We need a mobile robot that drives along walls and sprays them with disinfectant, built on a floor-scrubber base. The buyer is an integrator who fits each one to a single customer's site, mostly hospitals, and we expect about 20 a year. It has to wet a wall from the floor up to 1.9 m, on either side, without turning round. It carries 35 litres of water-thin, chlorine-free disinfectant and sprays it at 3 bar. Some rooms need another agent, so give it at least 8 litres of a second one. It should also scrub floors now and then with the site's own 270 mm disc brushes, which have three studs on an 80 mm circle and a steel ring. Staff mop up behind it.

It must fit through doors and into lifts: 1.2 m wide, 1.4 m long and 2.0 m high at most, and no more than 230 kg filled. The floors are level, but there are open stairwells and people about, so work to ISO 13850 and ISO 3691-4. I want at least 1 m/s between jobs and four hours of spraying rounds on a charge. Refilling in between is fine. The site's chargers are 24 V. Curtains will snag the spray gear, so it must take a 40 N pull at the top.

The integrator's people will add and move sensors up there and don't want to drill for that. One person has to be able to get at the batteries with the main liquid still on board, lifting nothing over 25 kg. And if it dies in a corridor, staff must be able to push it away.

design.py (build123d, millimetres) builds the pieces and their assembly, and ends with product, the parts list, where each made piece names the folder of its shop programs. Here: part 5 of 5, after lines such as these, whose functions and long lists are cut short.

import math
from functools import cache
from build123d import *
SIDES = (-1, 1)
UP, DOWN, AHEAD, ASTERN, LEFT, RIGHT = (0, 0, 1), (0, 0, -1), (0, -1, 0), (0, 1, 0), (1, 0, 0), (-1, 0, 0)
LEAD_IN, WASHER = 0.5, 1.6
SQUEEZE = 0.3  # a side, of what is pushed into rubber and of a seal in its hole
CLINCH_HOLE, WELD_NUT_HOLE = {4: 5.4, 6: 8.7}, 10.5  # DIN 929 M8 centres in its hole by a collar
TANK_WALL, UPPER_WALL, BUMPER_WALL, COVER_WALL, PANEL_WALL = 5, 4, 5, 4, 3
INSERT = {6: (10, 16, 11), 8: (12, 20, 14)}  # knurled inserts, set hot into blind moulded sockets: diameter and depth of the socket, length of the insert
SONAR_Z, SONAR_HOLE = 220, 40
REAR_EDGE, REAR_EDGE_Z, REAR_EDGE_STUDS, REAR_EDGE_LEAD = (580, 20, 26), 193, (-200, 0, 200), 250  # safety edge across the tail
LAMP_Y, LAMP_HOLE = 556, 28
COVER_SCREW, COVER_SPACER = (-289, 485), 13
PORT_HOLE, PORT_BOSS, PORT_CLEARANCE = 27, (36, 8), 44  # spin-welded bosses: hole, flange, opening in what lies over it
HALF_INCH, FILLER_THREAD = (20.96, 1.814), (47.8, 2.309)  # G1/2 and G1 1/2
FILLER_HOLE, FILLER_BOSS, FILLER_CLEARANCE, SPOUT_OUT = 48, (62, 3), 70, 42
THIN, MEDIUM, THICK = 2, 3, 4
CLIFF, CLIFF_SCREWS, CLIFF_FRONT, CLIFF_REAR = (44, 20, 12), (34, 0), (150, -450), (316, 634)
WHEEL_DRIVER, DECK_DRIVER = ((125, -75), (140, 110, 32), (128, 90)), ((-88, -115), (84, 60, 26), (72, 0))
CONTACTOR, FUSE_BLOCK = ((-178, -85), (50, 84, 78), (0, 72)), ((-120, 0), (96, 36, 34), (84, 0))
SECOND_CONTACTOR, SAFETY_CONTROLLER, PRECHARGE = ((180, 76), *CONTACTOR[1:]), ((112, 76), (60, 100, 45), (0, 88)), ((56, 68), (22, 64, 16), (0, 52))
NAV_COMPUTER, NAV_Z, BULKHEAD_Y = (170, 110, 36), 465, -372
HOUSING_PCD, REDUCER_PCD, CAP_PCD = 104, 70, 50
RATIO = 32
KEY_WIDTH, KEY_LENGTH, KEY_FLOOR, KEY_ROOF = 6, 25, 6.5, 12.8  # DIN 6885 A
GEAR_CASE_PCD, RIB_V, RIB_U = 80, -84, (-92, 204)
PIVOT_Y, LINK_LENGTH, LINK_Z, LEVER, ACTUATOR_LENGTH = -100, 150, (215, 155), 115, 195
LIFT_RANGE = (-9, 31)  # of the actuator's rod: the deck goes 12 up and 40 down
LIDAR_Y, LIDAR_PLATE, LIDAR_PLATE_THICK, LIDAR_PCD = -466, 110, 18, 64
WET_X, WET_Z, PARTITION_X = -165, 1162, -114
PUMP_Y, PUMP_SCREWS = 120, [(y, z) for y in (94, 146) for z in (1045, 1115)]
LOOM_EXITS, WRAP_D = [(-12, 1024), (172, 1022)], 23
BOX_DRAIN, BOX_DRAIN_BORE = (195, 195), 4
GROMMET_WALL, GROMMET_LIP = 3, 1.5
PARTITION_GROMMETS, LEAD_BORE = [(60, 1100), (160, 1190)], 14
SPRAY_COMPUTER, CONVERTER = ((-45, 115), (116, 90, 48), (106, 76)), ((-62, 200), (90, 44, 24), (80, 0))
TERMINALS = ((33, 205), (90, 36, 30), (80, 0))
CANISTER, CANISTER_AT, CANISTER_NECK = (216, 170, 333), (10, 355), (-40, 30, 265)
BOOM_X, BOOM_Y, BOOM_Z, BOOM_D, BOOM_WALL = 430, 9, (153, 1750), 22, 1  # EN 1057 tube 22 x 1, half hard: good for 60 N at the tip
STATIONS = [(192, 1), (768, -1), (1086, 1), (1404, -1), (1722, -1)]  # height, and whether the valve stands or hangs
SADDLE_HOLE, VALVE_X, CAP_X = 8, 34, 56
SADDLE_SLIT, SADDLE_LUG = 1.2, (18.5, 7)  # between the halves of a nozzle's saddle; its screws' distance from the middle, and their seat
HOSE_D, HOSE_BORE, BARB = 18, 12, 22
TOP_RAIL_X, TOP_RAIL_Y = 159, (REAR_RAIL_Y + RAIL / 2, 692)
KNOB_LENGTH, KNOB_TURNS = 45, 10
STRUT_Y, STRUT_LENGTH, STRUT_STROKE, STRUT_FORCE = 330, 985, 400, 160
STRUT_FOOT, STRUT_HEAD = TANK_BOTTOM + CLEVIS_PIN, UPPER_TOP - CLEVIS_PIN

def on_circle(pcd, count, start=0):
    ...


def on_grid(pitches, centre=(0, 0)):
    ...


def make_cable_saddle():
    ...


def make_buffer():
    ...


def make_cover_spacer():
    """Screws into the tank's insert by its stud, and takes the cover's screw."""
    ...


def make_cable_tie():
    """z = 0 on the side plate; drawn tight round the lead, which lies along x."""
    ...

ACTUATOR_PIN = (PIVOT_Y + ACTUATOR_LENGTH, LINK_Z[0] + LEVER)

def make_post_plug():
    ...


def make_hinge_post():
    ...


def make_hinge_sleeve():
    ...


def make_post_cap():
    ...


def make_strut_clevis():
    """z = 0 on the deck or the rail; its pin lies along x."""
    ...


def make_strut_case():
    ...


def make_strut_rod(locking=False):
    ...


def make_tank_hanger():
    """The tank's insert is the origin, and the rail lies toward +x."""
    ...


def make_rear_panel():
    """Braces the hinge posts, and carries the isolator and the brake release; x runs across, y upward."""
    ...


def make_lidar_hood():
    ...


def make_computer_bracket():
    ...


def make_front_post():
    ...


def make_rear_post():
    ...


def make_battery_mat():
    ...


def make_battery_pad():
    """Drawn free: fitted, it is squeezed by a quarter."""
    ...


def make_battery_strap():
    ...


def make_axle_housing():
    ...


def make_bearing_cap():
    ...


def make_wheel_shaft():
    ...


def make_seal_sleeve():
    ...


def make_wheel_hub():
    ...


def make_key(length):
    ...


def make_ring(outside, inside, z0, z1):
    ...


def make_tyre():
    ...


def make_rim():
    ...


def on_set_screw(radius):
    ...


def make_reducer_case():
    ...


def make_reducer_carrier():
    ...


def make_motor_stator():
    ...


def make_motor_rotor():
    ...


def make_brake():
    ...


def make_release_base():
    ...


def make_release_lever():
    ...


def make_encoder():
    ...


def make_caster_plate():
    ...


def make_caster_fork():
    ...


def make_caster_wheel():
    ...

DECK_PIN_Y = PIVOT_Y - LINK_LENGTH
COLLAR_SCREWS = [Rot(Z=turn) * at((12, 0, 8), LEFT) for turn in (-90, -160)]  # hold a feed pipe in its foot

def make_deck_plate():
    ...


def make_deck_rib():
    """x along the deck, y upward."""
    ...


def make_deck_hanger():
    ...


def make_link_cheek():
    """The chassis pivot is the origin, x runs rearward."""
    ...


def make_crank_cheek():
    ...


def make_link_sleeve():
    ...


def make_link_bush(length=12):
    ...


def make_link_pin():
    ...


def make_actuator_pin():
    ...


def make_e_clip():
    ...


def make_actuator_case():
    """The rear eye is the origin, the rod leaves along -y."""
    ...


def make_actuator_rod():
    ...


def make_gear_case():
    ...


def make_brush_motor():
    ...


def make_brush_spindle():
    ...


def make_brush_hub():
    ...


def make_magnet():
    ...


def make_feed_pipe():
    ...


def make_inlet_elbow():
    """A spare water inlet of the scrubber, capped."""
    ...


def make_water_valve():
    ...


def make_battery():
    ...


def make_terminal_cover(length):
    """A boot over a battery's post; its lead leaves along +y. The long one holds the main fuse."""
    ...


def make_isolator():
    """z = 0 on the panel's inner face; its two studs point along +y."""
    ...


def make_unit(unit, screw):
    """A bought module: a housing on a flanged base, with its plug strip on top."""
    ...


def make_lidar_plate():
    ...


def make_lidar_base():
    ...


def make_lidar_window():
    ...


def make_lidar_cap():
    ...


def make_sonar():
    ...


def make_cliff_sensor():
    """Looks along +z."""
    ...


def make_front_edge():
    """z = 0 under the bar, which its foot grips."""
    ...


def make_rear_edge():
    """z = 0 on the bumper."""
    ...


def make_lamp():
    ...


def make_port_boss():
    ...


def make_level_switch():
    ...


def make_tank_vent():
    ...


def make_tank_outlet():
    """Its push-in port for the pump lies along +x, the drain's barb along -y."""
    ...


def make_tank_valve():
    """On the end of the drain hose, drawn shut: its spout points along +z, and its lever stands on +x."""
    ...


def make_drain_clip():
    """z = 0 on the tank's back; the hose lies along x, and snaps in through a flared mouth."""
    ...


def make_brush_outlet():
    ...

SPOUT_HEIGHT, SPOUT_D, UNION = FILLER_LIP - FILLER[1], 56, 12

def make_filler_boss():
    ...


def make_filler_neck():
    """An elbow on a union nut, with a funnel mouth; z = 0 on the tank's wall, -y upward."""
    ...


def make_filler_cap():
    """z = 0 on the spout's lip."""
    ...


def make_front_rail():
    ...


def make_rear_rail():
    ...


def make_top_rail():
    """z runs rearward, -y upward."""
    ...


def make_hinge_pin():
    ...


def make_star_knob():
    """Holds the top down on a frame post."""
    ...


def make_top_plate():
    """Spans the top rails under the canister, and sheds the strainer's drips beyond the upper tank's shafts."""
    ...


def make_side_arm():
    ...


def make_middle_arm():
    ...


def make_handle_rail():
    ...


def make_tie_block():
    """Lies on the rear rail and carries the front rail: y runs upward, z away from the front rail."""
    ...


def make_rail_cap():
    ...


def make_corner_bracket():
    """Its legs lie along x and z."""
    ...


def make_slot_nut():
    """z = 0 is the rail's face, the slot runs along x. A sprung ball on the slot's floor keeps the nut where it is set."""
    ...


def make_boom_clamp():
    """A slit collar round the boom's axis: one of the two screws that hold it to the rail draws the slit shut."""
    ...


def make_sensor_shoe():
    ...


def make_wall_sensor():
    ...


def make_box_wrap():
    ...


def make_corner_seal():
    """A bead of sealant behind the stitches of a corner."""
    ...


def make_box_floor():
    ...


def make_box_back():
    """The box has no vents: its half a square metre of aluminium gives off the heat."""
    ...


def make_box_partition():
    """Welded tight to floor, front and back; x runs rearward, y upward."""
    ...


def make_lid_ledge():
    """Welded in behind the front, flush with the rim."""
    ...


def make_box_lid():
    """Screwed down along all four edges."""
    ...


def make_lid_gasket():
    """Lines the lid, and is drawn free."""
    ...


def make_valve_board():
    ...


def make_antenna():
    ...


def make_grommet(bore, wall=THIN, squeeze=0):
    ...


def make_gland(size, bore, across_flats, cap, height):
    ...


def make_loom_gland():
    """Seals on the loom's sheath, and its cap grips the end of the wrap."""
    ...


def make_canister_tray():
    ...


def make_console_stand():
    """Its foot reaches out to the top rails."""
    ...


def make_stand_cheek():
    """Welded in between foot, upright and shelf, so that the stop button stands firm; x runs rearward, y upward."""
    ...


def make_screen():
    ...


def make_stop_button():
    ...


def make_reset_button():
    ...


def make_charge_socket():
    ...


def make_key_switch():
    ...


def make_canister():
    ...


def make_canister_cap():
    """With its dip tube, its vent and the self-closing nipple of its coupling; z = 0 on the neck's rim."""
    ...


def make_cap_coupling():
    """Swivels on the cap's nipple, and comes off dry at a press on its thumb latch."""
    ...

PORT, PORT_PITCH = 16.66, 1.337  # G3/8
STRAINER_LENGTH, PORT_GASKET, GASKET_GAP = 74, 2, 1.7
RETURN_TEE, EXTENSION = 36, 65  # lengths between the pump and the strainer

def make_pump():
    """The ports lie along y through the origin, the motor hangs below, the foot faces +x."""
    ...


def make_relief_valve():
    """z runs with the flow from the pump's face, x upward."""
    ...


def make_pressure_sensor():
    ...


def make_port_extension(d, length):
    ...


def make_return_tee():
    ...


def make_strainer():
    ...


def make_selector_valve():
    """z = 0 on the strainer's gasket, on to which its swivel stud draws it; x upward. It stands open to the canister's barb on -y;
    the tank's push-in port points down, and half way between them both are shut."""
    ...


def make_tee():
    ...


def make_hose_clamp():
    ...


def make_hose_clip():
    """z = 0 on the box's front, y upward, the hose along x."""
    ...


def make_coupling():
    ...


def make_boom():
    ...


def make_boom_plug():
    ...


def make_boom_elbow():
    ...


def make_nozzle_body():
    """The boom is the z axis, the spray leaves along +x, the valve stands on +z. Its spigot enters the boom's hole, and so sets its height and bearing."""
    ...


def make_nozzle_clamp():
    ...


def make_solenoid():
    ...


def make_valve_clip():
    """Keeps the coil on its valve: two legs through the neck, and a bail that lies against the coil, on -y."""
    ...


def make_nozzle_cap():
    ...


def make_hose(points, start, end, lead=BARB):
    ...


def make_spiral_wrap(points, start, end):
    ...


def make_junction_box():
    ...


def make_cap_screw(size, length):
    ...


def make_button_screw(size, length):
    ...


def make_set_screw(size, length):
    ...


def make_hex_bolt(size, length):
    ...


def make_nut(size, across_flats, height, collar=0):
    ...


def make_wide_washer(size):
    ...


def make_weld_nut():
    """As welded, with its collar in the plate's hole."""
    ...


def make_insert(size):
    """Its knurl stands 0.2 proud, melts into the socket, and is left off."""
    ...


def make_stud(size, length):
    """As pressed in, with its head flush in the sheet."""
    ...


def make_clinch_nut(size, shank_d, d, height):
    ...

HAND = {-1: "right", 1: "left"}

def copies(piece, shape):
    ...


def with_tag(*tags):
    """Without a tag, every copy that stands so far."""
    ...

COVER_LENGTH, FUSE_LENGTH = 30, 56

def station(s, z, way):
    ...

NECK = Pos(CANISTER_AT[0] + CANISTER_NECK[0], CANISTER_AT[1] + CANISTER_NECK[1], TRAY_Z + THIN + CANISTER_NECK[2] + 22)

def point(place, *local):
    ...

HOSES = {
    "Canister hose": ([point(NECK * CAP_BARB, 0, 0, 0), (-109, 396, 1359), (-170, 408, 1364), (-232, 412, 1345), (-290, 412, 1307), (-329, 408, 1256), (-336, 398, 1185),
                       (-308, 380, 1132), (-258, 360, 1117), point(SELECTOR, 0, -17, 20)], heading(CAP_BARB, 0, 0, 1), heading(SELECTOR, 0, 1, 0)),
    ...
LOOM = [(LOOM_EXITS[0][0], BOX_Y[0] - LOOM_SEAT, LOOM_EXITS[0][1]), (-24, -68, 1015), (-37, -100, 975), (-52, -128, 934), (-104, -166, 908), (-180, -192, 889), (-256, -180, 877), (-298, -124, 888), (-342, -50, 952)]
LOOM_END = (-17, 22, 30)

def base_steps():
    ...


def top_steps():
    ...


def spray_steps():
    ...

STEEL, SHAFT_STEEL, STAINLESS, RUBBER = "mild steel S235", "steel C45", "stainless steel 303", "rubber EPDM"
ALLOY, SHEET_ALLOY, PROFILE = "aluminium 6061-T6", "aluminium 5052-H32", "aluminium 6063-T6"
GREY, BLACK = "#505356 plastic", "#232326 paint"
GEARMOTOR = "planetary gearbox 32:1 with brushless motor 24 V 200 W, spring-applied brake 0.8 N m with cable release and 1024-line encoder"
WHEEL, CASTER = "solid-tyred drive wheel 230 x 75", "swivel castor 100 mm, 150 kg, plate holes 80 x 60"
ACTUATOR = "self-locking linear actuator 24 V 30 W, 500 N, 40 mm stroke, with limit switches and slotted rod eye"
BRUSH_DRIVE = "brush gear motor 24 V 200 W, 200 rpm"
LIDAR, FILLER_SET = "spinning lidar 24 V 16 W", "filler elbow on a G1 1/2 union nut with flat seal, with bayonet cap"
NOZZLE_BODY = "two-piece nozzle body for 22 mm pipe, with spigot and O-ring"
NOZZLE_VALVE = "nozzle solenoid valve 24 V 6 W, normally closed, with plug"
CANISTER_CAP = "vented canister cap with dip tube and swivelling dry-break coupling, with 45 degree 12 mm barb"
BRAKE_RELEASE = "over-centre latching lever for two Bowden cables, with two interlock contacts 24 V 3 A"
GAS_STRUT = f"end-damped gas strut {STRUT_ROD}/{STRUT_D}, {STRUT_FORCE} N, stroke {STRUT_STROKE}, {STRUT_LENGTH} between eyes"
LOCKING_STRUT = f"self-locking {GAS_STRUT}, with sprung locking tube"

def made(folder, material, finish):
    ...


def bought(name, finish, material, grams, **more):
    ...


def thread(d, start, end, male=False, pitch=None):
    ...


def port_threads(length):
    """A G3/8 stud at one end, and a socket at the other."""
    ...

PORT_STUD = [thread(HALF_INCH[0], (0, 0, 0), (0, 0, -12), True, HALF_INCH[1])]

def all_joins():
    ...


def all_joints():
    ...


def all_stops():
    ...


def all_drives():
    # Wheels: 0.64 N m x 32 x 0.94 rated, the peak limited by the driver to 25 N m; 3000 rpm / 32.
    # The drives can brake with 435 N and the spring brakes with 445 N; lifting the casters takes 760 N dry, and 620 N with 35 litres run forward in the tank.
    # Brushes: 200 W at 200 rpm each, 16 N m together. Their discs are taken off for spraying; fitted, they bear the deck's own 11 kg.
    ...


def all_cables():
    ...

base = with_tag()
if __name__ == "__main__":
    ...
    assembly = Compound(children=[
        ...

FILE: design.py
        *copies("Post plug", make_post_plug()),  # Post plug
        *copies("Hinge post", make_hinge_post()),  # Hinge post
        *copies("Hinge sleeve", make_hinge_sleeve()),  # Hinge sleeve
        *copies("Strut clevis", make_strut_clevis()),  # Strut clevis
        *copies("Tank hanger", make_tank_hanger()),  # Tank hanger
        *copies("Rear panel", make_rear_panel()),  # Rear panel
        *copies("Lidar hood", make_lidar_hood()),  # Lidar hood
        *copies("Computer bracket", make_computer_bracket()),  # Computer bracket
        *copies("Battery strap", make_battery_strap()),  # Battery strap
        *copies("Deck plate", make_deck_plate()),  # Deck plate
        *copies("Deck rib", make_deck_rib()),  # Deck rib
        *copies("Deck hanger", make_deck_hanger()),  # Deck hanger
        *copies("Crank cheek", make_crank_cheek()),  # Crank cheek
        *copies("Link cheek", make_link_cheek()),  # Link cheek
        *copies("Link sleeve", make_link_sleeve()),  # Link sleeve
        *copies("Front post", make_front_post()),  # Front post

        *copies("Rear post", make_rear_post()),  # Rear post
        *copies("Axle housing", make_axle_housing()),  # Axle housing
        *copies("Bearing cap", make_bearing_cap()),  # Bearing cap
        *copies("Wheel hub", make_wheel_hub()),  # Wheel hub
        *copies("Lidar plate", make_lidar_plate()),  # Lidar plate
        *copies("Boom clamp", make_boom_clamp()),  # Boom clamp
        *copies("Tie block", make_tie_block()),  # Tie block
        *copies("Battery mat", make_battery_mat()),  # Battery mat
        *copies("Wheel shaft", make_wheel_shaft()),  # Wheel shaft
        *copies("Seal sleeve", make_seal_sleeve()),  # Seal sleeve
        *copies("Link pin", make_link_pin()),  # Link pin
        *copies("Actuator pin", make_actuator_pin()),  # Actuator pin
        *copies("Hinge pin", make_hinge_pin()),  # Hinge pin
        *copies("Brush hub", make_brush_hub()),  # Brush hub
        *copies("Front rail", make_front_rail()),  # Front rail
        *copies("Rear rail", make_rear_rail()),  # Rear rail
        *copies("Top rail", make_top_rail()),  # Top rail
        *copies("Side arm", make_side_arm()),  # Side arm
        *copies("Middle arm", make_middle_arm()),  # Middle arm
        *copies("Handle rail", make_handle_rail()),  # Handle rail
        *copies("Sensor shoe", make_sensor_shoe()),  # Sensor shoe
        *copies("Box wrap", make_box_wrap()),  # Box wrap
        *copies("Box floor", make_box_floor()),  # Box floor
        *copies("Box back", make_box_back()),  # Box back
        *copies("Box partition", make_box_partition()),  # Box partition
        *copies("Lid ledge", make_lid_ledge()),  # Lid ledge
        *copies("Box lid", make_box_lid()),  # Box lid
        *copies("Lid gasket", make_lid_gasket()),  # Lid gasket
        *copies("Top plate", make_top_plate()),  # Top plate
        *copies("Canister tray", make_canister_tray()),  # Canister tray
        *copies("Console stand", make_console_stand()),  # Console stand
        *copies("Stand cheek", make_stand_cheek()),  # Stand cheek
        *copies("Cable saddle", make_cable_saddle()),  # Cable saddle
        *copies("Valve board", make_valve_board()),  # Valve board
        *copies("Boom", make_boom()),  # Boom
        *copies("Boom plug", make_boom_plug()),  # Boom plug
        *copies("Reducer case", make_reducer_case()),  # Reducer case
        *copies("Reducer carrier", make_reducer_carrier()),  # Reducer carrier
        *copies("Set screw M5x6", make_set_screw(5, 6)),  # Set screw M5x6
        *copies("Motor stator", make_motor_stator()),  # Motor stator
        *copies("Motor rotor", make_motor_rotor()),  # Motor rotor
        *copies("Motor brake", make_brake()),  # Motor brake
        *copies("Motor encoder", make_encoder()),  # Motor encoder
        *copies("Release base", make_release_base()),  # Release base
        *copies("Release lever", make_release_lever()),  # Release lever
        *copies("Gas strut case", make_strut_case()),  # Gas strut case
        *copies("Gas strut rod", make_strut_rod()),  # Gas strut rod
        *copies("Locking strut case", make_strut_case()),  # Locking strut case
        *copies("Locking strut rod", make_strut_rod(True)),  # Locking strut rod
        *copies("Bearing outer ring", make_ring(42, 27.2, 0, 12)),  # Bearing outer ring
        *copies("Bearing inner ring", make_ring(27, 20, 0, 12)),  # Bearing inner ring
        *copies("Shaft seal", make_ring(35.2, 25, 46, 53)),  # Shaft seal
        *copies("Key 6x25", make_key(KEY_LENGTH)),  # Key 6x25
        *copies("Hub washer", make_ring(28, 9, 0, 3)),  # Hub washer
        *copies("Rim", make_rim()),  # Rim
        *copies("Tyre", make_tyre()),  # Tyre
        *copies("Caster plate", make_caster_plate()),  # Caster plate
        *copies("Caster fork", make_caster_fork()),  # Caster fork
        *copies("Caster wheel", make_caster_wheel()),  # Caster wheel
        *copies("Link bush", make_link_bush()),  # Link bush
        *copies("Eye bush", make_ring(12.06, 10, -7, 7)),  # Eye bush
        *copies("Float bush", make_link_bush(9)),  # Float bush
        *copies("E-clip", make_e_clip()),  # E-clip
        *copies("Actuator case", make_actuator_case()),  # Actuator case
        *copies("Actuator rod", make_actuator_rod()),  # Actuator rod
        *copies("Brush gear case", make_gear_case()),  # Brush gear case
        *copies("Brush motor", make_brush_motor()),  # Brush motor
        *copies("Brush spindle", make_brush_spindle()),  # Brush spindle
        *copies("Brush washer", make_ring(27, 6.6, 0, 2)),  # Brush washer
        *copies("Magnet", make_magnet()),  # Magnet
        *copies("Feed pipe", make_feed_pipe()),  # Feed pipe
        *copies("Inlet elbow", make_inlet_elbow()),  # Inlet elbow
        *copies("Water valve", make_water_valve()),  # Water valve
        *copies("Battery", make_battery()),  # Battery
        *copies("Terminal cover", make_terminal_cover(COVER_LENGTH)),  # Terminal cover
        *copies("Terminal fuse", make_terminal_cover(FUSE_LENGTH)),  # Terminal fuse
        *copies("Isolator", make_isolator()),  # Isolator
        *copies("Wheel driver", make_unit(WHEEL_DRIVER, 4)),  # Wheel driver
        *copies("Deck driver", make_unit(DECK_DRIVER, 4)),  # Deck driver
        *copies("Contactor", make_unit(CONTACTOR, 4)),  # Contactor
        *copies("Safety controller", make_unit(SAFETY_CONTROLLER, 4)),  # Safety controller
        *copies("Precharge resistor", make_unit(PRECHARGE, 4)),  # Precharge resistor
        *copies("Fuse block", make_unit(FUSE_BLOCK, 4)),  # Fuse block
        *copies("Navigation computer", make_unit(((0, 0), NAV_COMPUTER, (NAV_COMPUTER[0] - 12, NAV_COMPUTER[1] - 30)), 4)),  # Navigation computer
        *copies("Lidar base", make_lidar_base()),  # Lidar base
        *copies("Lidar window", make_lidar_window()),  # Lidar window
        *copies("Lidar cap", make_lidar_cap()),  # Lidar cap
        *copies("Sonar", make_sonar()),  # Sonar
        *copies("Cliff sensor", make_cliff_sensor()),  # Cliff sensor
        *copies("Front safety edge", make_front_edge()),  # Front safety edge
        *copies("Rear safety edge", make_rear_edge()),  # Rear safety edge
        *copies("Marker lamp", make_lamp()),  # Marker lamp
        *copies("Port boss", make_port_boss()),  # Port boss
        *copies("Filler boss", make_filler_boss()),  # Filler boss
        *copies("Tank vent", make_tank_vent()),  # Tank vent
        *copies("Tank outlet", make_tank_outlet()),  # Tank outlet
        *copies("Tank valve", make_tank_valve()),  # Tank valve
        *copies("Drain clip", make_drain_clip()),  # Drain clip
        *copies("Cable tie", make_cable_tie()),  # Cable tie
        *copies("Level switch", make_level_switch()),  # Level switch
        *copies("Filler neck", make_filler_neck()),  # Filler neck
        *copies("Filler cap", make_filler_cap()),  # Filler cap
        *copies("Brush outlet", make_brush_outlet()),  # Brush outlet
        *copies("Battery pad", make_battery_pad()),  # Battery pad
        *copies("Sonar grommet", make_grommet(SONAR_HOLE - 2 * GROMMET_WALL, BUMPER_WALL)),  # Sonar grommet
        *copies("Lamp grommet", make_grommet(LAMP_HOLE - 2 * GROMMET_WALL, BUMPER_WALL)),  # Lamp grommet
        *copies("Lead grommet", make_grommet(LEAD_BORE)),  # Lead grommet
        *copies("Deck grommet 34", make_grommet(34, MEDIUM)),  # Deck grommet 34
        *copies("Deck grommet 26", make_grommet(26, MEDIUM)),  # Deck grommet 26
        *copies("Buffer", make_buffer()),  # Buffer
        *copies("Cover spacer", make_cover_spacer()),  # Cover spacer
        *copies("Rail cap", make_rail_cap()),  # Rail cap
        *copies("Post cap", make_post_cap()),  # Post cap
        *copies("Star knob", make_star_knob()),  # Star knob
        *copies("Corner seal", make_corner_seal()),  # Corner seal
        *copies("Corner bracket", make_corner_bracket()),  # Corner bracket
        *copies("Slot nut", make_slot_nut()),  # Slot nut
        *copies("Wall sensor", make_wall_sensor()),  # Wall sensor
        *copies("Junction box", make_junction_box()),  # Junction box
        *copies("Spray computer", make_unit(SPRAY_COMPUTER, 3)),  # Spray computer
        *copies("Converter", make_unit(CONVERTER, 3)),  # Converter
        *copies("Terminal block", make_unit(TERMINALS, 3)),  # Terminal block
        *copies("Antenna", make_antenna()),  # Antenna
        *copies("Loom grommet", make_grommet(WRAP_D)),  # Loom grommet
        *copies("Grommet", make_grommet(HOSE_D)),  # Grommet
        *copies("Drain grommet", make_grommet(BOX_DRAIN_BORE)),  # Drain grommet
        *copies("Gland", make_gland(16, 10, 19, 21.2, 25)),  # Gland
        *copies("Gland nut", make_nut(16, 22, 5)),  # Gland nut
        *copies("Loom gland", make_loom_gland()),  # Loom gland
        *copies("Loom gland nut", make_nut(25, 32, 5)),  # Loom gland nut
        *copies("Sensor gland", make_gland(12, 6, 15, 16.8, 22)),  # Sensor gland
        *copies("Sensor gland nut", make_nut(12, 17, 5)),  # Sensor gland nut
        *copies("Screen", make_screen()),  # Screen
        *copies("Stop button", make_stop_button()),  # Stop button
        *copies("Reset button", make_reset_button()),  # Reset button
        *copies("Key switch", make_key_switch()),  # Key switch
        *copies("Charge socket", make_charge_socket()),  # Charge socket
        *copies("Button ring nut", make_nut(22, 28, 5)),  # Button ring nut
        *copies("Canister", make_canister()),  # Canister
        *copies("Canister cap", make_canister_cap()),  # Canister cap
        *copies("Cap coupling", make_cap_coupling()),  # Cap coupling
        *copies("Pump", make_pump()),  # Pump
        *copies("Relief valve", make_relief_valve()),  # Relief valve
        *copies("Pressure sensor", make_pressure_sensor()),  # Pressure sensor
        *copies("Return tee", make_return_tee()),  # Return tee
        *copies("Port extension", make_port_extension(WRAP_D + 2 * SQUEEZE, EXTENSION)),  # Port extension
        *copies("Strainer", make_strainer()),  # Strainer
        *copies("Selector valve", make_selector_valve()),  # Selector valve
        *copies("Port gasket", make_ring(23, 16.7, 0, PORT_GASKET)),  # Port gasket
        *copies("Tee", make_tee()),  # Tee
        *copies("Hose clamp", make_hose_clamp()),  # Hose clamp
        *copies("Hose clip", make_hose_clip()),  # Hose clip
        *copies("Coupling", make_coupling()),  # Coupling
        *copies("Boom elbow", make_boom_elbow()),  # Boom elbow
        *copies("Nozzle body", make_nozzle_body()),  # Nozzle body
        *copies("Nozzle clamp", make_nozzle_clamp()),  # Nozzle clamp
        *copies("Nozzle valve", make_solenoid()),  # Nozzle valve
        *copies("Valve clip", make_valve_clip()),  # Valve clip
        *copies("Nozzle cap", make_nozzle_cap()),  # Nozzle cap
        *copies("Green nozzle cap", make_nozzle_cap()),  # Green nozzle cap
        *copies("Tape", make_ring(BOOM_D + 0.8, BOOM_D + 0.05, 0, 16)),  # Tape
        *copies("Canister hose", make_hose(*HOSES["Canister hose"])),  # Canister hose
        *copies("Loop hose", make_hose(*HOSES["Loop hose"])),  # Loop hose
        *copies("Right upper hose", make_hose(*HOSES["Right upper hose"])),  # Right upper hose
        *copies("Right lower hose", make_hose(*HOSES["Right lower hose"])),  # Right lower hose
        *copies("Left hose", make_hose(*HOSES["Left hose"])),  # Left hose
        *copies("Drain hose", make_hose(*HOSES["Drain hose"])),  # Drain hose
        *copies("Spiral wrap", make_spiral_wrap(LOOM, AHEAD, LOOM_END)),  # Spiral wrap
        *copies("Screw M3x8", make_cap_screw(3, 8)),  # Screw M3x8
        *copies("Screw M4x6", make_cap_screw(4, 6)),  # Screw M4x6
        *copies("Screw M4x8", make_cap_screw(4, 8)),  # Screw M4x8
        *copies("Screw M4x10", make_cap_screw(4, 10)),  # Screw M4x10
        *copies("Screw M4x16", make_cap_screw(4, 16)),  # Screw M4x16
        *copies("Screw M4x20", make_cap_screw(4, 20)),  # Screw M4x20
        *copies("Screw M6x12", make_cap_screw(6, 12)),  # Screw M6x12
        *copies("Screw M6x20", make_cap_screw(6, 20)),  # Screw M6x20
        *copies("Screw M6x25", make_cap_screw(6, 25)),  # Screw M6x25
        *copies("Screw M6x30", make_cap_screw(6, 30)),  # Screw M6x30
        *copies("Screw M6x35", make_cap_screw(6, 35)),  # Screw M6x35
        *copies("Screw M6x40", make_cap_screw(6, 40)),  # Screw M6x40
        *copies("Screw M6x65", make_cap_screw(6, 65)),  # Screw M6x65
        *copies("Screw M8x25", make_cap_screw(8, 25)),  # Screw M8x25
        *copies("Screw M8x35", make_cap_screw(8, 35)),  # Screw M8x35
        *copies("Button screw M4x10", make_button_screw(4, 10)),  # Button screw M4x10
        *copies("Button screw M6x12", make_button_screw(6, 12)),  # Button screw M6x12
        *copies("Button screw M6x16", make_button_screw(6, 16)),  # Button screw M6x16
        *copies("Button screw M6x20", make_button_screw(6, 20)),  # Button screw M6x20
        *copies("Bolt M6x40", make_hex_bolt(6, 40)),  # Bolt M6x40
        *copies("Bolt M8x16", make_hex_bolt(8, 16)),  # Bolt M8x16
        *copies("Bolt M8x20", make_hex_bolt(8, 20)),  # Bolt M8x20
        *copies("Weld nut M8", make_weld_nut()),  # Weld nut M8
        *copies("Lock nut M8", make_nut(8, 13, 6.8, 2.4)),  # Lock nut M8
        *copies("Nut M6", make_nut(6, 10, 5.2)),  # Nut M6
        *copies("Sealing washer", make_ring(9, 4.3, 0, 0.8)),  # Sealing washer
        *copies("Washer M6", make_ring(12, 6.4, 0, WASHER)),  # Washer M6
        *copies("Wide washer M6", make_wide_washer(6)),  # Wide washer M6
        *copies("Wide washer M8", make_wide_washer(8)),  # Wide washer M8
        *copies("Spacer ring M6", make_ring(INSERT[6][0], 6.4, 0, THIN)),  # Spacer ring M6
        *copies("Spacer ring M8", make_ring(INSERT[8][0], 8.4, 0, MEDIUM)),  # Spacer ring M8
        *copies("Bumper spacer", make_ring(INSERT[6][0], 6.4, 0, BUMPER_WALL)),  # Bumper spacer
        *copies("Lock washer M6", make_ring(10.8, 6.5, 0, 1.8)),  # Lock washer M6
        *copies("Lock washer M8", make_ring(13.5, 8.7, 0, 2.5)),  # Lock washer M8
        *copies("Lock nut M6", make_nut(6, 10, 5.2, 1.8)),  # Lock nut M6
        *copies("Thin nut M12", make_nut(12, 18, 6)),  # Thin nut M12
        *copies("Insert M6", make_insert(6)),  # Insert M6
        *copies("Insert M8", make_insert(8)),  # Insert M8
        *copies("Clinch nut M4", make_clinch_nut(4, CLINCH_HOLE[4], 7.9, 2)),  # Clinch nut M4
        *copies("Clinch nut M6", make_clinch_nut(6, CLINCH_HOLE[6], 11, 4)),  # Clinch nut M6
        *copies("Skirt stud", make_stud(6, 20)),  # Skirt stud
        *copies("Standoff", make_ring(4.2, 3, 0, 8)),  # Standoff
    ])

    moving = [f"{hand} {part}" for hand in HAND.values() for part in ("wheel", "rotor", "caster fork", "caster wheel", "brush", "knob", "strut rod", "strut case")]
    moving += ["crank", "link", "deck", "actuator", "actuator rod", "rod eye", "release lever"]
    product = {
        "name": "Wall-spraying disinfection robot",
        "yearly": 20,
        "pieces": {
            "Main tank": made("main_tank", "HDPE", "#0f62d6 plastic"),
            "Upper tank": made("upper_tank", "HDPE", "#34322f plastic"),
            "Tank lid": made("tank_lid", "ABS", "#0f62d6 plastic"),
            "Seam strip": made("seam_strip", RUBBER, "black rubber"),
            "Bumper": made("bumper", "HDPE", GREY),
            "Front cover": made("front_cover", "HDPE", GREY),
            "Rear cover": made("rear_cover", "ABS", "#3c3a37 plastic"),
            "Top deck": made("top_deck", STEEL, BLACK),
            "Side plate": made("side_plate", STEEL, BLACK),
            "Axle tie": made("axle_tie", STEEL, BLACK),
            "Bumper bar": made("bumper_bar", STEEL, BLACK),
            "Bumper stay": made("bumper_stay", STEEL, BLACK),
            "Battery stop": made("battery_stop", STEEL, BLACK),
            "Battery floor": made("battery_floor", STEEL, BLACK),
            "Caster bridge": made("caster_bridge", STEEL, BLACK),
            "Link fork": made("link_fork", STEEL, BLACK),
            "Actuator lug": made("actuator_lug", STEEL, BLACK),
            "Frame post": made("frame_post", STEEL, BLACK),
            "Post plug": made("post_plug", STEEL, BLACK),
            "Hinge post": made("hinge_post", STEEL, BLACK),
            "Hinge sleeve": made("hinge_sleeve", STEEL, BLACK),
            "Strut clevis": made("strut_clevis", ALLOY, "aluminium"),
            "Tank hanger": made("tank_hanger", SHEET_ALLOY, BLACK),
            "Rear panel": made("rear_panel", STEEL, BLACK),
            "Lidar hood": made("lidar_hood", STEEL, BLACK),
            "Computer bracket": made("computer_bracket", STEEL, BLACK),
            "Battery strap": made("battery_strap", STEEL, BLACK),
            "Deck plate": made("deck_plate", STEEL, BLACK),
            "Deck rib": made("deck_rib", STEEL, BLACK),
            "Deck hanger": made("deck_hanger", STEEL, BLACK),
            "Crank cheek": made("crank_cheek", STEEL, BLACK),
            "Link cheek": made("link_cheek", STEEL, BLACK),
            "Link sleeve": made("link_sleeve", STEEL, BLACK),
            "Front post": made("front_post", ALLOY, "aluminium"),
            "Rear post": made("rear_post", ALLOY, "aluminium"),
            "Axle housing": made("axle_housing", ALLOY, "aluminium"),
            "Bearing cap": made("bearing_cap", ALLOY, "aluminium"),
            "Wheel hub": made("wheel_hub", ALLOY, "aluminium"),
            "Lidar plate": made("lidar_plate", ALLOY, "aluminium"),
            "Boom clamp": made("boom_clamp", ALLOY, "aluminium"),
            "Tie block": made("tie_block", ALLOY, "aluminium"),
            "Battery mat": made("battery_mat", RUBBER, "black rubber"),
            "Wheel shaft": made("wheel_shaft", SHAFT_STEEL, "blackened steel"),
            "Seal sleeve": made("seal_sleeve", STAINLESS, "stainless steel"),
            "Link pin": made("link_pin", STAINLESS, "stainless steel"),
            "Actuator pin": made("actuator_pin", STAINLESS, "stainless steel"),
            "Hinge pin": made("hinge_pin", STAINLESS, "stainless steel"),
            "Brush hub": made("brush_hub", ALLOY, BLACK),
            "Front rail": made("front_rail", PROFILE, "aluminium"),
            "Rear rail": made("rear_rail", PROFILE, "aluminium"),
            "Top rail": made("top_rail", PROFILE, "aluminium"),
            "Side arm": made("side_arm", PROFILE, "aluminium"),
            "Middle arm": made("middle_arm", PROFILE, "aluminium"),
            "Handle rail": made("handle_rail", PROFILE, "aluminium"),
            "Sensor shoe": made("sensor_shoe", "PA12", "dark grey plastic"),
            "Box wrap": made("box_wrap", SHEET_ALLOY, BLACK),
            "Box floor": made("box_floor", SHEET_ALLOY, BLACK),
            "Box back": made("box_back", SHEET_ALLOY, BLACK),
            "Box partition": made("box_partition", SHEET_ALLOY, BLACK),
            "Lid ledge": made("lid_ledge", SHEET_ALLOY, BLACK),
            "Box lid": made("box_lid", SHEET_ALLOY, BLACK),
            "Lid gasket": made("lid_gasket", "foam", "black foam"),
            "Top plate": made("top_plate", SHEET_ALLOY, BLACK),
            "Canister tray": made("canister_tray", SHEET_ALLOY, BLACK),
            "Console stand": made("console_stand", SHEET_ALLOY, BLACK),
            "Stand cheek": made("stand_cheek", SHEET_ALLOY, BLACK),
            "Cable saddle": made("cable_saddle", SHEET_ALLOY, BLACK),
            "Valve board": made("valve_board", "FR4", "green plastic"),
            "Boom": made("boom", "copper", "copper"),
            "Boom plug": made("boom_plug", "copper", "copper"),
            "Reducer case": bought(GEARMOTOR, "aluminium", "steel", 1300, threads=[thread(6, (*p, -6), (*p, -20)) for p in on_circle(REDUCER_PCD, 4)]),
            "Reducer carrier": bought(GEARMOTOR, "steel", "steel", 700, threads=[thread(5, on_set_screw(18), on_set_screw(10))]),
            "Set screw M5x6": {"bought": "ISO4026 M5x6"},
            "Motor stator": bought(GEARMOTOR, "black paint", "steel", 1150),
            "Motor rotor": bought(GEARMOTOR, "steel", "steel", 450),
            "Motor brake": bought(GEARMOTOR, "zinc steel", "steel", 420),
            "Motor encoder": bought(GEARMOTOR, "black plastic", "PC", 40),
            "Release base": bought(BRAKE_RELEASE, "black paint", "aluminium", 110),
            "Release lever": bought(BRAKE_RELEASE, "yellow paint", "aluminium", 50),
            "Gas strut case": bought(GAS_STRUT, "black paint", "steel", 360),
            "Gas strut rod": bought(GAS_STRUT, "chrome", "steel", 310),
            "Locking strut case": bought(LOCKING_STRUT, "black paint", "steel", 360),
            "Locking strut rod": bought(LOCKING_STRUT, "zinc steel", "steel", 520),
            "Bearing outer ring": {"bought": "BEARING 6004"},
            "Bearing inner ring": {"bought": "BEARING 6004"},
            "Shaft seal": bought("lip seal 25 x 35 x 7", "black rubber", "rubber NBR", 5),
            "Key 6x25": bought("parallel key DIN 6885 A 6 x 6 x 25", "steel", "steel", 7),
            "Hub washer": bought("washer ISO 7094 M8, 28 x 3", "zinc steel", "steel", 13),
            "Rim": bought(WHEEL, "#b9b7b0 paint", "aluminium", 950),
            "Tyre": bought(WHEEL, "#2b2a28 rubber", "rubber", 1350),
            "Caster plate": bought(CASTER, "zinc steel", "steel", 330),
            "Caster fork": bought(CASTER, "zinc steel", "steel", 330),
            "Caster wheel": bought(CASTER, "grey plastic", "PA6", 240),
            "Link bush": bought("flanged polymer plain bearing 10 x 12 x 13", "grey plastic", "acetal (POM)", 1),
            "Eye bush": bought("polymer plain bearing 10 x 12 x 14", "grey plastic", "acetal (POM)", 1),
            "Float bush": bought("flanged polymer plain bearing 10 x 12 x 10", "grey plastic", "acetal (POM)", 1),
            "E-clip": {"bought": "DIN6799 8"},
            "Actuator case": bought(ACTUATOR, "aluminium", "aluminium", 620),
            "Actuator rod": bought(ACTUATOR, "stainless steel", "stainless steel", 130),
            "Brush gear case": bought(BRUSH_DRIVE, "aluminium", "aluminium", 800, threads=[thread(6, (*p, 0), (*p, 12)) for p in on_circle(GEAR_CASE_PCD, 4, 45)]),
            "Brush motor": bought(BRUSH_DRIVE, "black paint", "steel", 1300),
            "Brush spindle": bought(BRUSH_DRIVE, "steel", "steel", 450, threads=[thread(6, (0, 0, -19.5), (0, 0, -3.5))]),
            "Brush washer": bought("washer 6.6 x 27 x 2, A2", "stainless steel", "stainless steel", 8),
            "Magnet": {"bought": "MAGNET 20x6"},
            "Feed pipe": bought("brush water feed pipe with M12 foot", "white plastic", "PVC", 30, threads=[thread(12, (0, 0, 0), (0, 0, -12), True, 1.5), *[thread(4, p.position, point(p, 0, 0, -7)) for p in COLLAR_SCREWS]]),
            "Inlet elbow": bought("flanged hose elbow 15 mm with cap", "stainless steel", "stainless steel", 70),
            "Water valve": bought("brush water solenoid valve 24 V 5 W with M12 stud and three 8 mm push-in ports", "#e4dccb plastic", "PA6", 90, threads=[thread(12, (0, 0, 0), (0, 0, -14), True, 1.5)]),
            "Battery": bought("sealed lead-acid battery 12 V 75 Ah, group 24", "dark grey plastic", "ABS", 22500),
            "Terminal cover": bought("battery post clamp in an insulating boot", "black rubber", "rubber EPDM", 45),
            "Terminal fuse": bought("battery post clamp with 100 A main fuse in an insulating boot", "red rubber", "rubber EPDM", 75),
            "Isolator": bought("battery isolator switch 24 V 150 A, for a 22 mm panel hole", "red plastic", "PA6", 130, threads=[thread(22, (0, 0, 0), (0, 0, 12), True, 1.5)]),
            "Wheel driver": bought("two-channel BLDC motor driver 24 V 2 x 30 A with brake outputs and safe torque off", "aluminium", "aluminium", 450),
            "Deck driver": bought("four-channel DC motor driver 24 V, 2 x 25 A and 2 x 5 A", "black plastic", "aluminium", 180),
            "Contactor": bought("DC safety contactor 24 V 100 A with mirror contact", "black plastic", "PA6", 400),
            "Safety controller": bought("safety controller 24 V, PL d, with two-channel and safety-edge inputs, monitored reset, contactor feedback and eight 2 A outputs", "yellow plastic", "PC", 240),
            "Precharge resistor": bought("precharge resistor 15 ohm 50 W with blocking diode", "aluminium", "aluminium", 35),
            "Fuse block": bought("fuse block 100 A with six branch fuses and minus bar", "black plastic", "PA6", 140),
            "Navigation computer": bought("fanless navigation computer 24 V 25 W with inertial unit and CAN", "aluminium", "aluminium", 750),
            "Lidar base": bought(LIDAR, "aluminium", "aluminium", 220, threads=[thread(4, (*p, 0), (*p, 10)) for p in on_circle(LIDAR_PCD, 4)]),
            "Lidar window": bought(LIDAR, "black plastic", "PC", 150),
            "Lidar cap": bought(LIDAR, "aluminium", "aluminium", 80),
            "Sonar": bought("ultrasonic sensor 24 V 0.3 W, 34 mm, for a rubber grommet", "black plastic", "ABS", 35),
            "Cliff sensor": bought("time-of-flight floor sensor 24 V 0.5 W with switching output", "black plastic", "ABS", 15, threads=[thread(4, (*p, 0), (*p, 9)) for p in on_grid(CLIFF_SCREWS)]),
            "Front safety edge": bought("safety edge 24 V with 8.2 kohm end resistor and clip foot for 4 mm sheet", "black rubber", "rubber EPDM", 130),
            "Rear safety edge": bought("safety edge 24 V with 8.2 kohm end resistor, on an aluminium carrier with three M6 studs", "black rubber", "aluminium", 230,
                                       threads=[thread(6, (x, 0, 0), (x, 0, -16), True) for x in REAR_EDGE_STUDS]),
            "Marker lamp": bought("LED side marker lamp 24 V 0.5 W, 22 mm, for a rubber grommet", "#3a1414 plastic", "PC", 15),
            "Port boss": bought("spin-weld boss G1/2", "#0f62d6 plastic", "HDPE", 6, threads=[thread(HALF_INCH[0], (0, 0, PORT_BOSS[1]), (0, 0, -TANK_WALL), pitch=HALF_INCH[1])]),
            "Filler boss": bought("spin-weld boss with G1 1/2 stud", "#0f62d6 plastic", "HDPE", 18, threads=[thread(FILLER_THREAD[0], (0, 0, FILLER_BOSS[1] + 1), (0, 0, FILLER_BOSS[1] + UNION), True, FILLER_THREAD[1])]),
            "Tank vent": bought("tank breather G1/2 with seal", "black plastic", "PP", 12, threads=PORT_STUD),
            "Tank outlet": bought("tank tee G1/2 with seal, 12 mm barb and self-closing 12 mm push-in port", "black plastic", "PP", 35, threads=PORT_STUD),
            "Tank valve": bought("ball valve with 12 mm barb and spout", "black plastic", "PP", 45),
            "Drain clip": bought("open snap-in hose clip 18 mm", "black plastic", "PA6", 6),
            "Cable tie": bought("push-mount cable tie with arrowhead and disc, for a 6.6 mm hole in 4 mm sheet", "black plastic", "PA6", 1),
            "Level switch": bought("float level switch 24 V, G1/2 with seal", "white plastic", "PP", 25, threads=PORT_STUD),
            "Filler neck": bought(FILLER_SET, "black plastic", "PP", 70, threads=[thread(FILLER_THREAD[0], (0, 0, FILLER_BOSS[1] + 1), (0, 0, FILLER_BOSS[1] + UNION), pitch=FILLER_THREAD[1])]),
            "Filler cap": bought(FILLER_SET, "black plastic", "PP", 20),
            "Brush outlet": bought("tank connector G1/2 with seal and self-closing 8 mm push-in port", "black plastic", "PP", 12, threads=PORT_STUD),
            "Battery pad": bought("self-adhesive EPDM foam pad 40 x 30 x 12", "black foam", "foam", 2),
            "Sonar grommet": bought("grommet 34 x 40", "black rubber", "rubber EPDM", 4),
            "Lamp grommet": bought("grommet 22 x 28", "black rubber", "rubber EPDM", 3),
            "Lead grommet": bought("membrane grommet 14 x 20", "black rubber", "rubber EPDM", 2),
            "Deck grommet 34": bought("grommet 34 x 40", "black rubber", "rubber EPDM", 3),
            "Deck grommet 26": bought("grommet 26 x 32", "black rubber", "rubber EPDM", 3),
            "Buffer": bought("push-in rubber buffer 12 x 3, for a 6 mm hole", "black rubber", "rubber EPDM", 1),
            "Cover spacer": bought("rubber-metal spacer 18 x 13, M6 stud and M6 nut", "black rubber", "rubber EPDM", 12, threads=[thread(6, (0, 0, 0), (0, 0, -10), True), thread(6, (0, 0, COVER_SPACER), (0, 0, COVER_SPACER - 8))]),
            "Rail cap": bought("end cap for 30 x 30 profile", "dark grey plastic", "PA6", 4),
            "Post cap": bought("ribbed plug for 30 x 30 x 2 tube", "black plastic", "LDPE", 5),
            "Star knob": bought("star knob DIN 6336 with stud M8 x 45", "black plastic", "steel", 40, threads=[thread(8, (0, 0, 0), (0, 0, -KNOB_LENGTH), True)]),
            "Corner seal": bought("bead of silicone sealant", "black rubber", "silicone", 8),
            "Corner bracket": bought("die-cast corner bracket, 30 series", "aluminium", "aluminium", 18),
            "Slot nut": bought("slot nut M6 with spring ball, slot 8", "zinc steel", "steel", 8, threads=[thread(6, (0, 0, -0.6), (0, 0, -7.4))]),
            "Wall sensor": bought("time-of-flight wall sensor 12 V 2 W", "white plastic", "ABS", 70),
            "Junction box": bought("six-way valve junction box 24 V 4 A with keyed plugs", "black plastic", "PA6", 45),
            "Spray computer": bought("spray computer 12 V 15 W with Wi-Fi radio, CAN and two sensor ports", "aluminium", "aluminium", 420),
            "Converter": bought("DC-DC converter 24 V to 12 V 60 W", "aluminium", "aluminium", 160),
            "Terminal block": bought("terminal block 24 V 20 A with three rails and keyed plugs", "grey plastic", "PA6", 60),
            "Antenna": bought("Wi-Fi rod antenna with bulkhead stud", "#2c2c2e plastic", "ABS", 25, threads=[thread(6, (0, 0, 0), (0, 0, -10), True)]),
            "Loom grommet": bought("grommet 23 x 29", "black rubber", "rubber EPDM", 3),
            "Grommet": bought("grommet 18 x 24", "black rubber", "rubber EPDM", 2),
            "Drain grommet": bought("drain and breather grommet 4 x 10", "black rubber", "rubber EPDM", 1),
            "Gland": {"bought": "GLAND M16"},
            "Gland nut": bought("gland lock nut M16 x 1.5", "grey plastic", "PA6", 2, threads=[thread(16, (0, 0, 0), (0, 0, 5), pitch=1.5)]),
            "Loom gland": bought("conduit gland M25 x 1.5 with inner cable seal 7 to 11 mm, IP68", "black plastic", "PA6", 16, threads=[thread(25, (0, 0, 0), (0, 0, -8), True, 1.5)]),
            "Loom gland nut": bought("gland lock nut M25 x 1.5", "grey plastic", "PA6", 3, threads=[thread(25, (0, 0, 0), (0, 0, 5), pitch=1.5)]),
            "Sensor gland": {"bought": "GLAND M12", "finish": "black plastic"},
            "Sensor gland nut": bought("gland lock nut M12 x 1.5", "grey plastic", "PA6", 1, threads=[thread(12, (0, 0, 0), (0, 0, 5), pitch=1.5)]),
            "Screen": bought("touch screen 17 inch 12 V 12 W, VESA 75", "#2a2622 plastic", "ABS", 1900, threads=[thread(4, (*p, 0), (*p, 10)) for p in on_grid((75, 75))]),
            "Stop button": bought("latching emergency stop button 22 mm, two channels, 24 V 3 A", "red plastic", "PA6", 60, threads=[thread(22, (0, 0, 0), (0, 0, -14), True, 1.5)]),
            "Reset button": bought("flush push button 22 mm 24 V 3 A with lamp", "blue plastic", "PA6", 35, threads=[thread(22, (0, 0, 0), (0, 0, -14), True, 1.5)]),
            "Key switch": bought("key switch 22 mm 24 V 10 A", "black plastic", "PA6", 55, threads=[thread(22, (0, 0, 0), (0, 0, -14), True, 1.5)]),
            "Charge socket": bought("charging socket 22 mm 24 V 20 A with interlock contact and flap", "black plastic", "PA6", 35, threads=[thread(22, (0, 0, 0), (0, 0, -14), True, 1.5)]),
            "Button ring nut": bought("ring nut M22 x 1.5", "black plastic", "PA6", 3, threads=[thread(22, (0, 0, 0), (0, 0, 5), pitch=1.5)]),
            "Canister": bought("canister 10 litres", "#e9e6e0 plastic", "HDPE", 420, threads=[thread(48, (*CANISTER_NECK[:2], CANISTER_NECK[2] + 22), (*CANISTER_NECK[:2], CANISTER_NECK[2] + 6), True, 4)]),
            "Canister cap": bought(CANISTER_CAP, "white plastic", "PP", 45, threads=[thread(48, (0, 0, -16), (0, 0, 0), pitch=4)]),
            "Cap coupling": bought(CANISTER_CAP, "white plastic", "PP", 25),

            "Pump": bought("diaphragm pump 24 V 48 W, 5 L/min at 3 bar, on rubber feet", "black plastic", "PP", 950, threads=[*[thread(PORT, (0, s * 32, 0), (0, s * 19, 0), pitch=PORT_PITCH) for s in SIDES],
                *[thread(4, (PARTITION_X - WET_X, y - PUMP_Y, z - WET_Z), (PARTITION_X - WET_X - 10, y - PUMP_Y, z - WET_Z)) for y, z in PUMP_SCREWS]]),
            "Relief valve": bought("regulating relief valve for continuous bypass, set to 3 bar, G3/8 with 12 mm barb and 8 mm return port", "black plastic", "PP", 70, threads=[thread(PORT, (0, 0, 0), (0, 0, -10), True, PORT_PITCH), thread(10, (-22, 0, 19), (-12, 0, 19), pitch=1)]),
            "Pressure sensor": bought("pressure sensor 6 bar 12 V, M10 x 1", "stainless steel", "stainless steel", 55, threads=[thread(10, (0, 0, 0), (0, 0, -8), True, 1)]),
            "Return tee": bought("run tee G3/8 with 8 mm push-in branch", "stainless steel", "stainless steel", 75, threads=port_threads(RETURN_TEE)),
            "Port extension": bought("pipe extension G3/8 x 65", "black plastic", "PP", 22, threads=port_threads(EXTENSION)),
            "Strainer": bought("line strainer G3/8, 80 mesh, with screw-off bowl", "black plastic", "PP", 80, threads=port_threads(STRAINER_LENGTH)),
            "Selector valve": bought("three-way ball valve with G3/8 swivel stud, 12 mm barb and 12 mm push-in port", "black plastic", "PP", 75, threads=[thread(PORT, (0, 0, 0), (0, 0, -13), True, PORT_PITCH)]),
            "Port gasket": bought("flat gasket G3/8, 2 mm", "black rubber", "rubber EPDM", 0.5),
            "Tee": bought("hose tee 12 mm", "stainless steel", "stainless steel", 45),
            "Hose clamp": bought("worm-drive hose clamp band 12-20 mm", "stainless steel", "stainless steel", 10),
            "Hose clip": bought("hose clip 18 mm", "white plastic", "PA6", 6),
            "Coupling": bought("quick coupling pair with union nuts for 12 mm hose", "#8fdc28 plastic", "ABS", 75),
            "Boom elbow": bought("solder elbow 22 mm with 12 mm barb", "brass", "brass", 110),
            "Nozzle body": bought(NOZZLE_BODY, "#1e1e1e plastic", "PP", 35, threads=[*[thread(4, (SADDLE_SLIT / 2, s * SADDLE_LUG[0], 0), (10, s * SADDLE_LUG[0], 0)) for s in SIDES],
                thread(20, (VALVE_X, 0, 34), (VALVE_X, 0, 22), pitch=1.5), thread(16, (CAP_X, 0, 0), (CAP_X + 12, 0, 0), True, 1.5)]),
            "Nozzle clamp": bought("clamp half of the nozzle body", "#1e1e1e plastic", "PP", 10),
            "Nozzle valve": bought(NOZZLE_VALVE, "#252525 plastic", "PA6", 160, threads=[thread(20, (0, 0, 0), (0, 0, -10), True, 1.5)]),
            "Valve clip": bought(NOZZLE_VALVE, "stainless steel", "stainless steel", 1.3),
            "Nozzle cap": bought("nozzle cap with gasket and 110 degree fan tip, 0.4 L/min", "#1e1e1e plastic", "acetal (POM)", 10, threads=[thread(16, (0, 0, 0), (0, 0, 12), pitch=1.5)]),
            "Green nozzle cap": bought("nozzle cap with gasket and 110 degree fan tip, 0.4 L/min, green", "#0c9a5c plastic", "acetal (POM)", 10, threads=[thread(16, (0, 0, 0), (0, 0, 12), pitch=1.5)]),
            "Tape": bought("self-adhesive PVC cable tape 16 mm", "black plastic", "PVC", 1, flexible=True),
            "Canister hose": bought("braided silicone hose 12 x 18, 7 bar", "#c9d3dc plastic", "silicone", 130, tube=HOSE_D),
            "Loop hose": bought("braided silicone hose 12 x 18, 7 bar", "#c9d3dc plastic", "silicone", 90, tube=HOSE_D),
            "Right upper hose": bought("braided silicone hose 12 x 18, 7 bar", "#c9d3dc plastic", "silicone", 125, tube=HOSE_D),
            "Right lower hose": bought("braided silicone hose 12 x 18, 7 bar", "#c9d3dc plastic", "silicone", 115, tube=HOSE_D),
            "Left hose": bought("braided silicone hose 12 x 18, 7 bar", "#c9d3dc plastic", "silicone", 240, tube=HOSE_D),
            "Drain hose": bought("braided silicone hose 12 x 18, 7 bar", "#c9d3dc plastic", "silicone", 80, tube=HOSE_D),
            "Spiral wrap": bought("spiral cable wrap 14 x 23", "black plastic", "TPE", 60),
            "Screw M3x8": {"bought": "ISO4762 M3x8", "finish": "stainless steel", "material": "stainless steel"},
            "Screw M4x6": {"bought": "ISO4762 M4x6", "finish": "stainless steel", "material": "stainless steel"},
            "Screw M4x8": {"bought": "ISO4762 M4x8", "finish": "stainless steel", "material": "stainless steel"},
            "Screw M4x10": {"bought": "ISO4762 M4x10"},
            "Screw M4x16": {"bought": "ISO4762 M4x16"},
            "Screw M4x20": {"bought": "ISO4762 M4x20"},
            "Screw M6x12": {"bought": "ISO4762 M6x12", "finish": "stainless steel", "material": "stainless steel"},
            "Screw M6x20": {"bought": "ISO4762 M6x20"},
            "Screw M6x25": {"bought": "ISO4762 M6x25"},
            "Screw M6x30": {"bought": "ISO4762 M6x30"},
            "Screw M6x35": {"bought": "ISO4762 M6x35"},
            "Screw M6x40": {"bought": "ISO4762 M6x40"},
            "Screw M6x65": {"bought": "ISO4762 M6x65"},
            "Screw M8x25": {"bought": "ISO4762 M8x25"},
            "Screw M8x35": {"bought": "ISO4762 M8x35"},
            "Button screw M4x10": {"bought": "ISO7380 M4x10", "finish": "stainless steel", "material": "stainless steel"},
            "Button screw M6x12": {"bought": "ISO7380 M6x12"},
            "Button screw M6x16": {"bought": "ISO7380 M6x16"},
            "Button screw M6x20": {"bought": "ISO7380 M6x20"},
            "Bolt M6x40": {"bought": "ISO4017 M6x40"},
            "Bolt M8x16": {"bought": "ISO4017 M8x16"},
            "Bolt M8x20": {"bought": "ISO4017 M8x20"},
            "Weld nut M8": bought("hexagon weld nut DIN 929 M8", "black paint", "steel", 6, threads=[thread(8, (0, 0, -0.9), (0, 0, 5.6))]),
            "Lock nut M8": {"bought": "ISO7040 M8"},
            "Nut M6": {"bought": "ISO4032 M6", "finish": "stainless steel", "material": "stainless steel"},
            "Sealing washer": {"bought": "NYLON M4"},
            "Washer M6": {"bought": "ISO7089 M6", "finish": "stainless steel", "material": "stainless steel"},
            "Wide washer M6": bought("washer ISO 7094 M6, 22 x 2, A2", "stainless steel", "stainless steel", 5.4),
            "Wide washer M8": bought("washer ISO 7094 M8, 28 x 3, A2", "stainless steel", "stainless steel", 13),
            "Spacer ring M6": bought("spacer washer 6.4 x 10 x 2, A2", "stainless steel", "stainless steel", 0.7),
            "Spacer ring M8": bought("spacer washer 8.4 x 12 x 3, A2", "stainless steel", "stainless steel", 1.4),
            "Bumper spacer": bought("spacer washer 6.4 x 10 x 5, A2", "stainless steel", "stainless steel", 1.8),
            "Lock washer M6": bought("wedge-locking washer pair M6", "zinc steel", "steel", 0.7),
            "Lock washer M8": bought("wedge-locking washer pair M8", "zinc steel", "steel", 1.5),
            "Lock nut M6": {"bought": "ISO7040 M6"},
            "Thin nut M12": {"bought": "ISO4035 M12x1.5"},
            "Insert M6": bought("knurled heat-set insert M6, A2", "stainless steel", "stainless steel", 4, threads=[thread(6, (0, 0, 0), (0, 0, -INSERT[6][2]))]),
            "Insert M8": bought("knurled heat-set insert M8, A2", "stainless steel", "stainless steel", 7, threads=[thread(8, (0, 0, 0), (0, 0, -INSERT[8][2]))]),
            "Clinch nut M4": {"bought": "CLINCH M4"},
            "Clinch nut M6": {"bought": "CLINCH M6"},
            "Skirt stud": {"bought": "STUD M6x20"},
            "Standoff": {"bought": "STANDOFF M3x8"},
        },
        "bodies": {"frame": ["Top deck-1"], "top": [name for name in with_tag() if name not in base], **{body: with_tag(body) for body in moving}},
        "joins": all_joins(),
        "joints": all_joints(),
        "stops": all_stops(),
        "loops": [{"between": ["rod eye", "crank"], "at": [0, PIVOT_Y, ACTUATOR_PIN[1]], "axis": list(LEFT)},
                  {"between": ["link", "deck"], "at": [0, DECK_PIN_Y, LINK_Z[1]], "axis": list(LEFT)},
                  *[{"between": [f"{hand} strut case", "top"], "at": [s * TOP_RAIL_X, STRUT_Y, STRUT_HEAD], "axis": list(LEFT)} for s, hand in HAND.items()]],
        "couples": [{"follows": f"{HAND[s]} rotor", "drive": f"{HAND[s]} wheel", "ratio": RATIO, "between": [f"Motor rotor-{k}", f"Reducer carrier-{k}"], "unit": True} for k, s in enumerate(SIDES, 1)],
        "drives": all_drives(),
        "rolls": {"along": list(AHEAD), "wheels": [[f"{HAND[s]} {joint}", f"{piece}-{k}"] for k, s in enumerate(SIDES, 1) for joint, piece in (("wheel", "Tyre"), ("caster wheel", "Caster wheel"))]},
        "tools": [{"on": "Main tank-1", "at": [0, 60, 440], "payload_kg": 35}],
        "carries": [{"on": ["Main tank-1"], "newtons": 350}],
        "cables": all_cables(),
        "order": base_steps() + top_steps() + spray_steps(),
        "show": [{"move": {"roll": 500}, "seconds": 1.5}, {"move": {"deck lift": 30, "deck float": 0}, "seconds": 1},
                 {"move": {"roll": 1100, "right brush": 1080, "left brush": -1080}, "seconds": 2.5, "steady": True}, {"move": {"deck lift": LIFT_RANGE[0], "deck float": 0}, "seconds": 1}],
        "spec": {"grams": 145000, "size": [None, None, 1750], "volts": 24, "run_hours": 4,
                 "flows": [{"of": "water", "bar": 3, "in": list(point(NECK, 0, 0, -266)), "out": list(point(station(s, *STATIONS[-1]), CAP_X + 24, 0, 0)), "bore": 4} for s in SIDES]},
    }
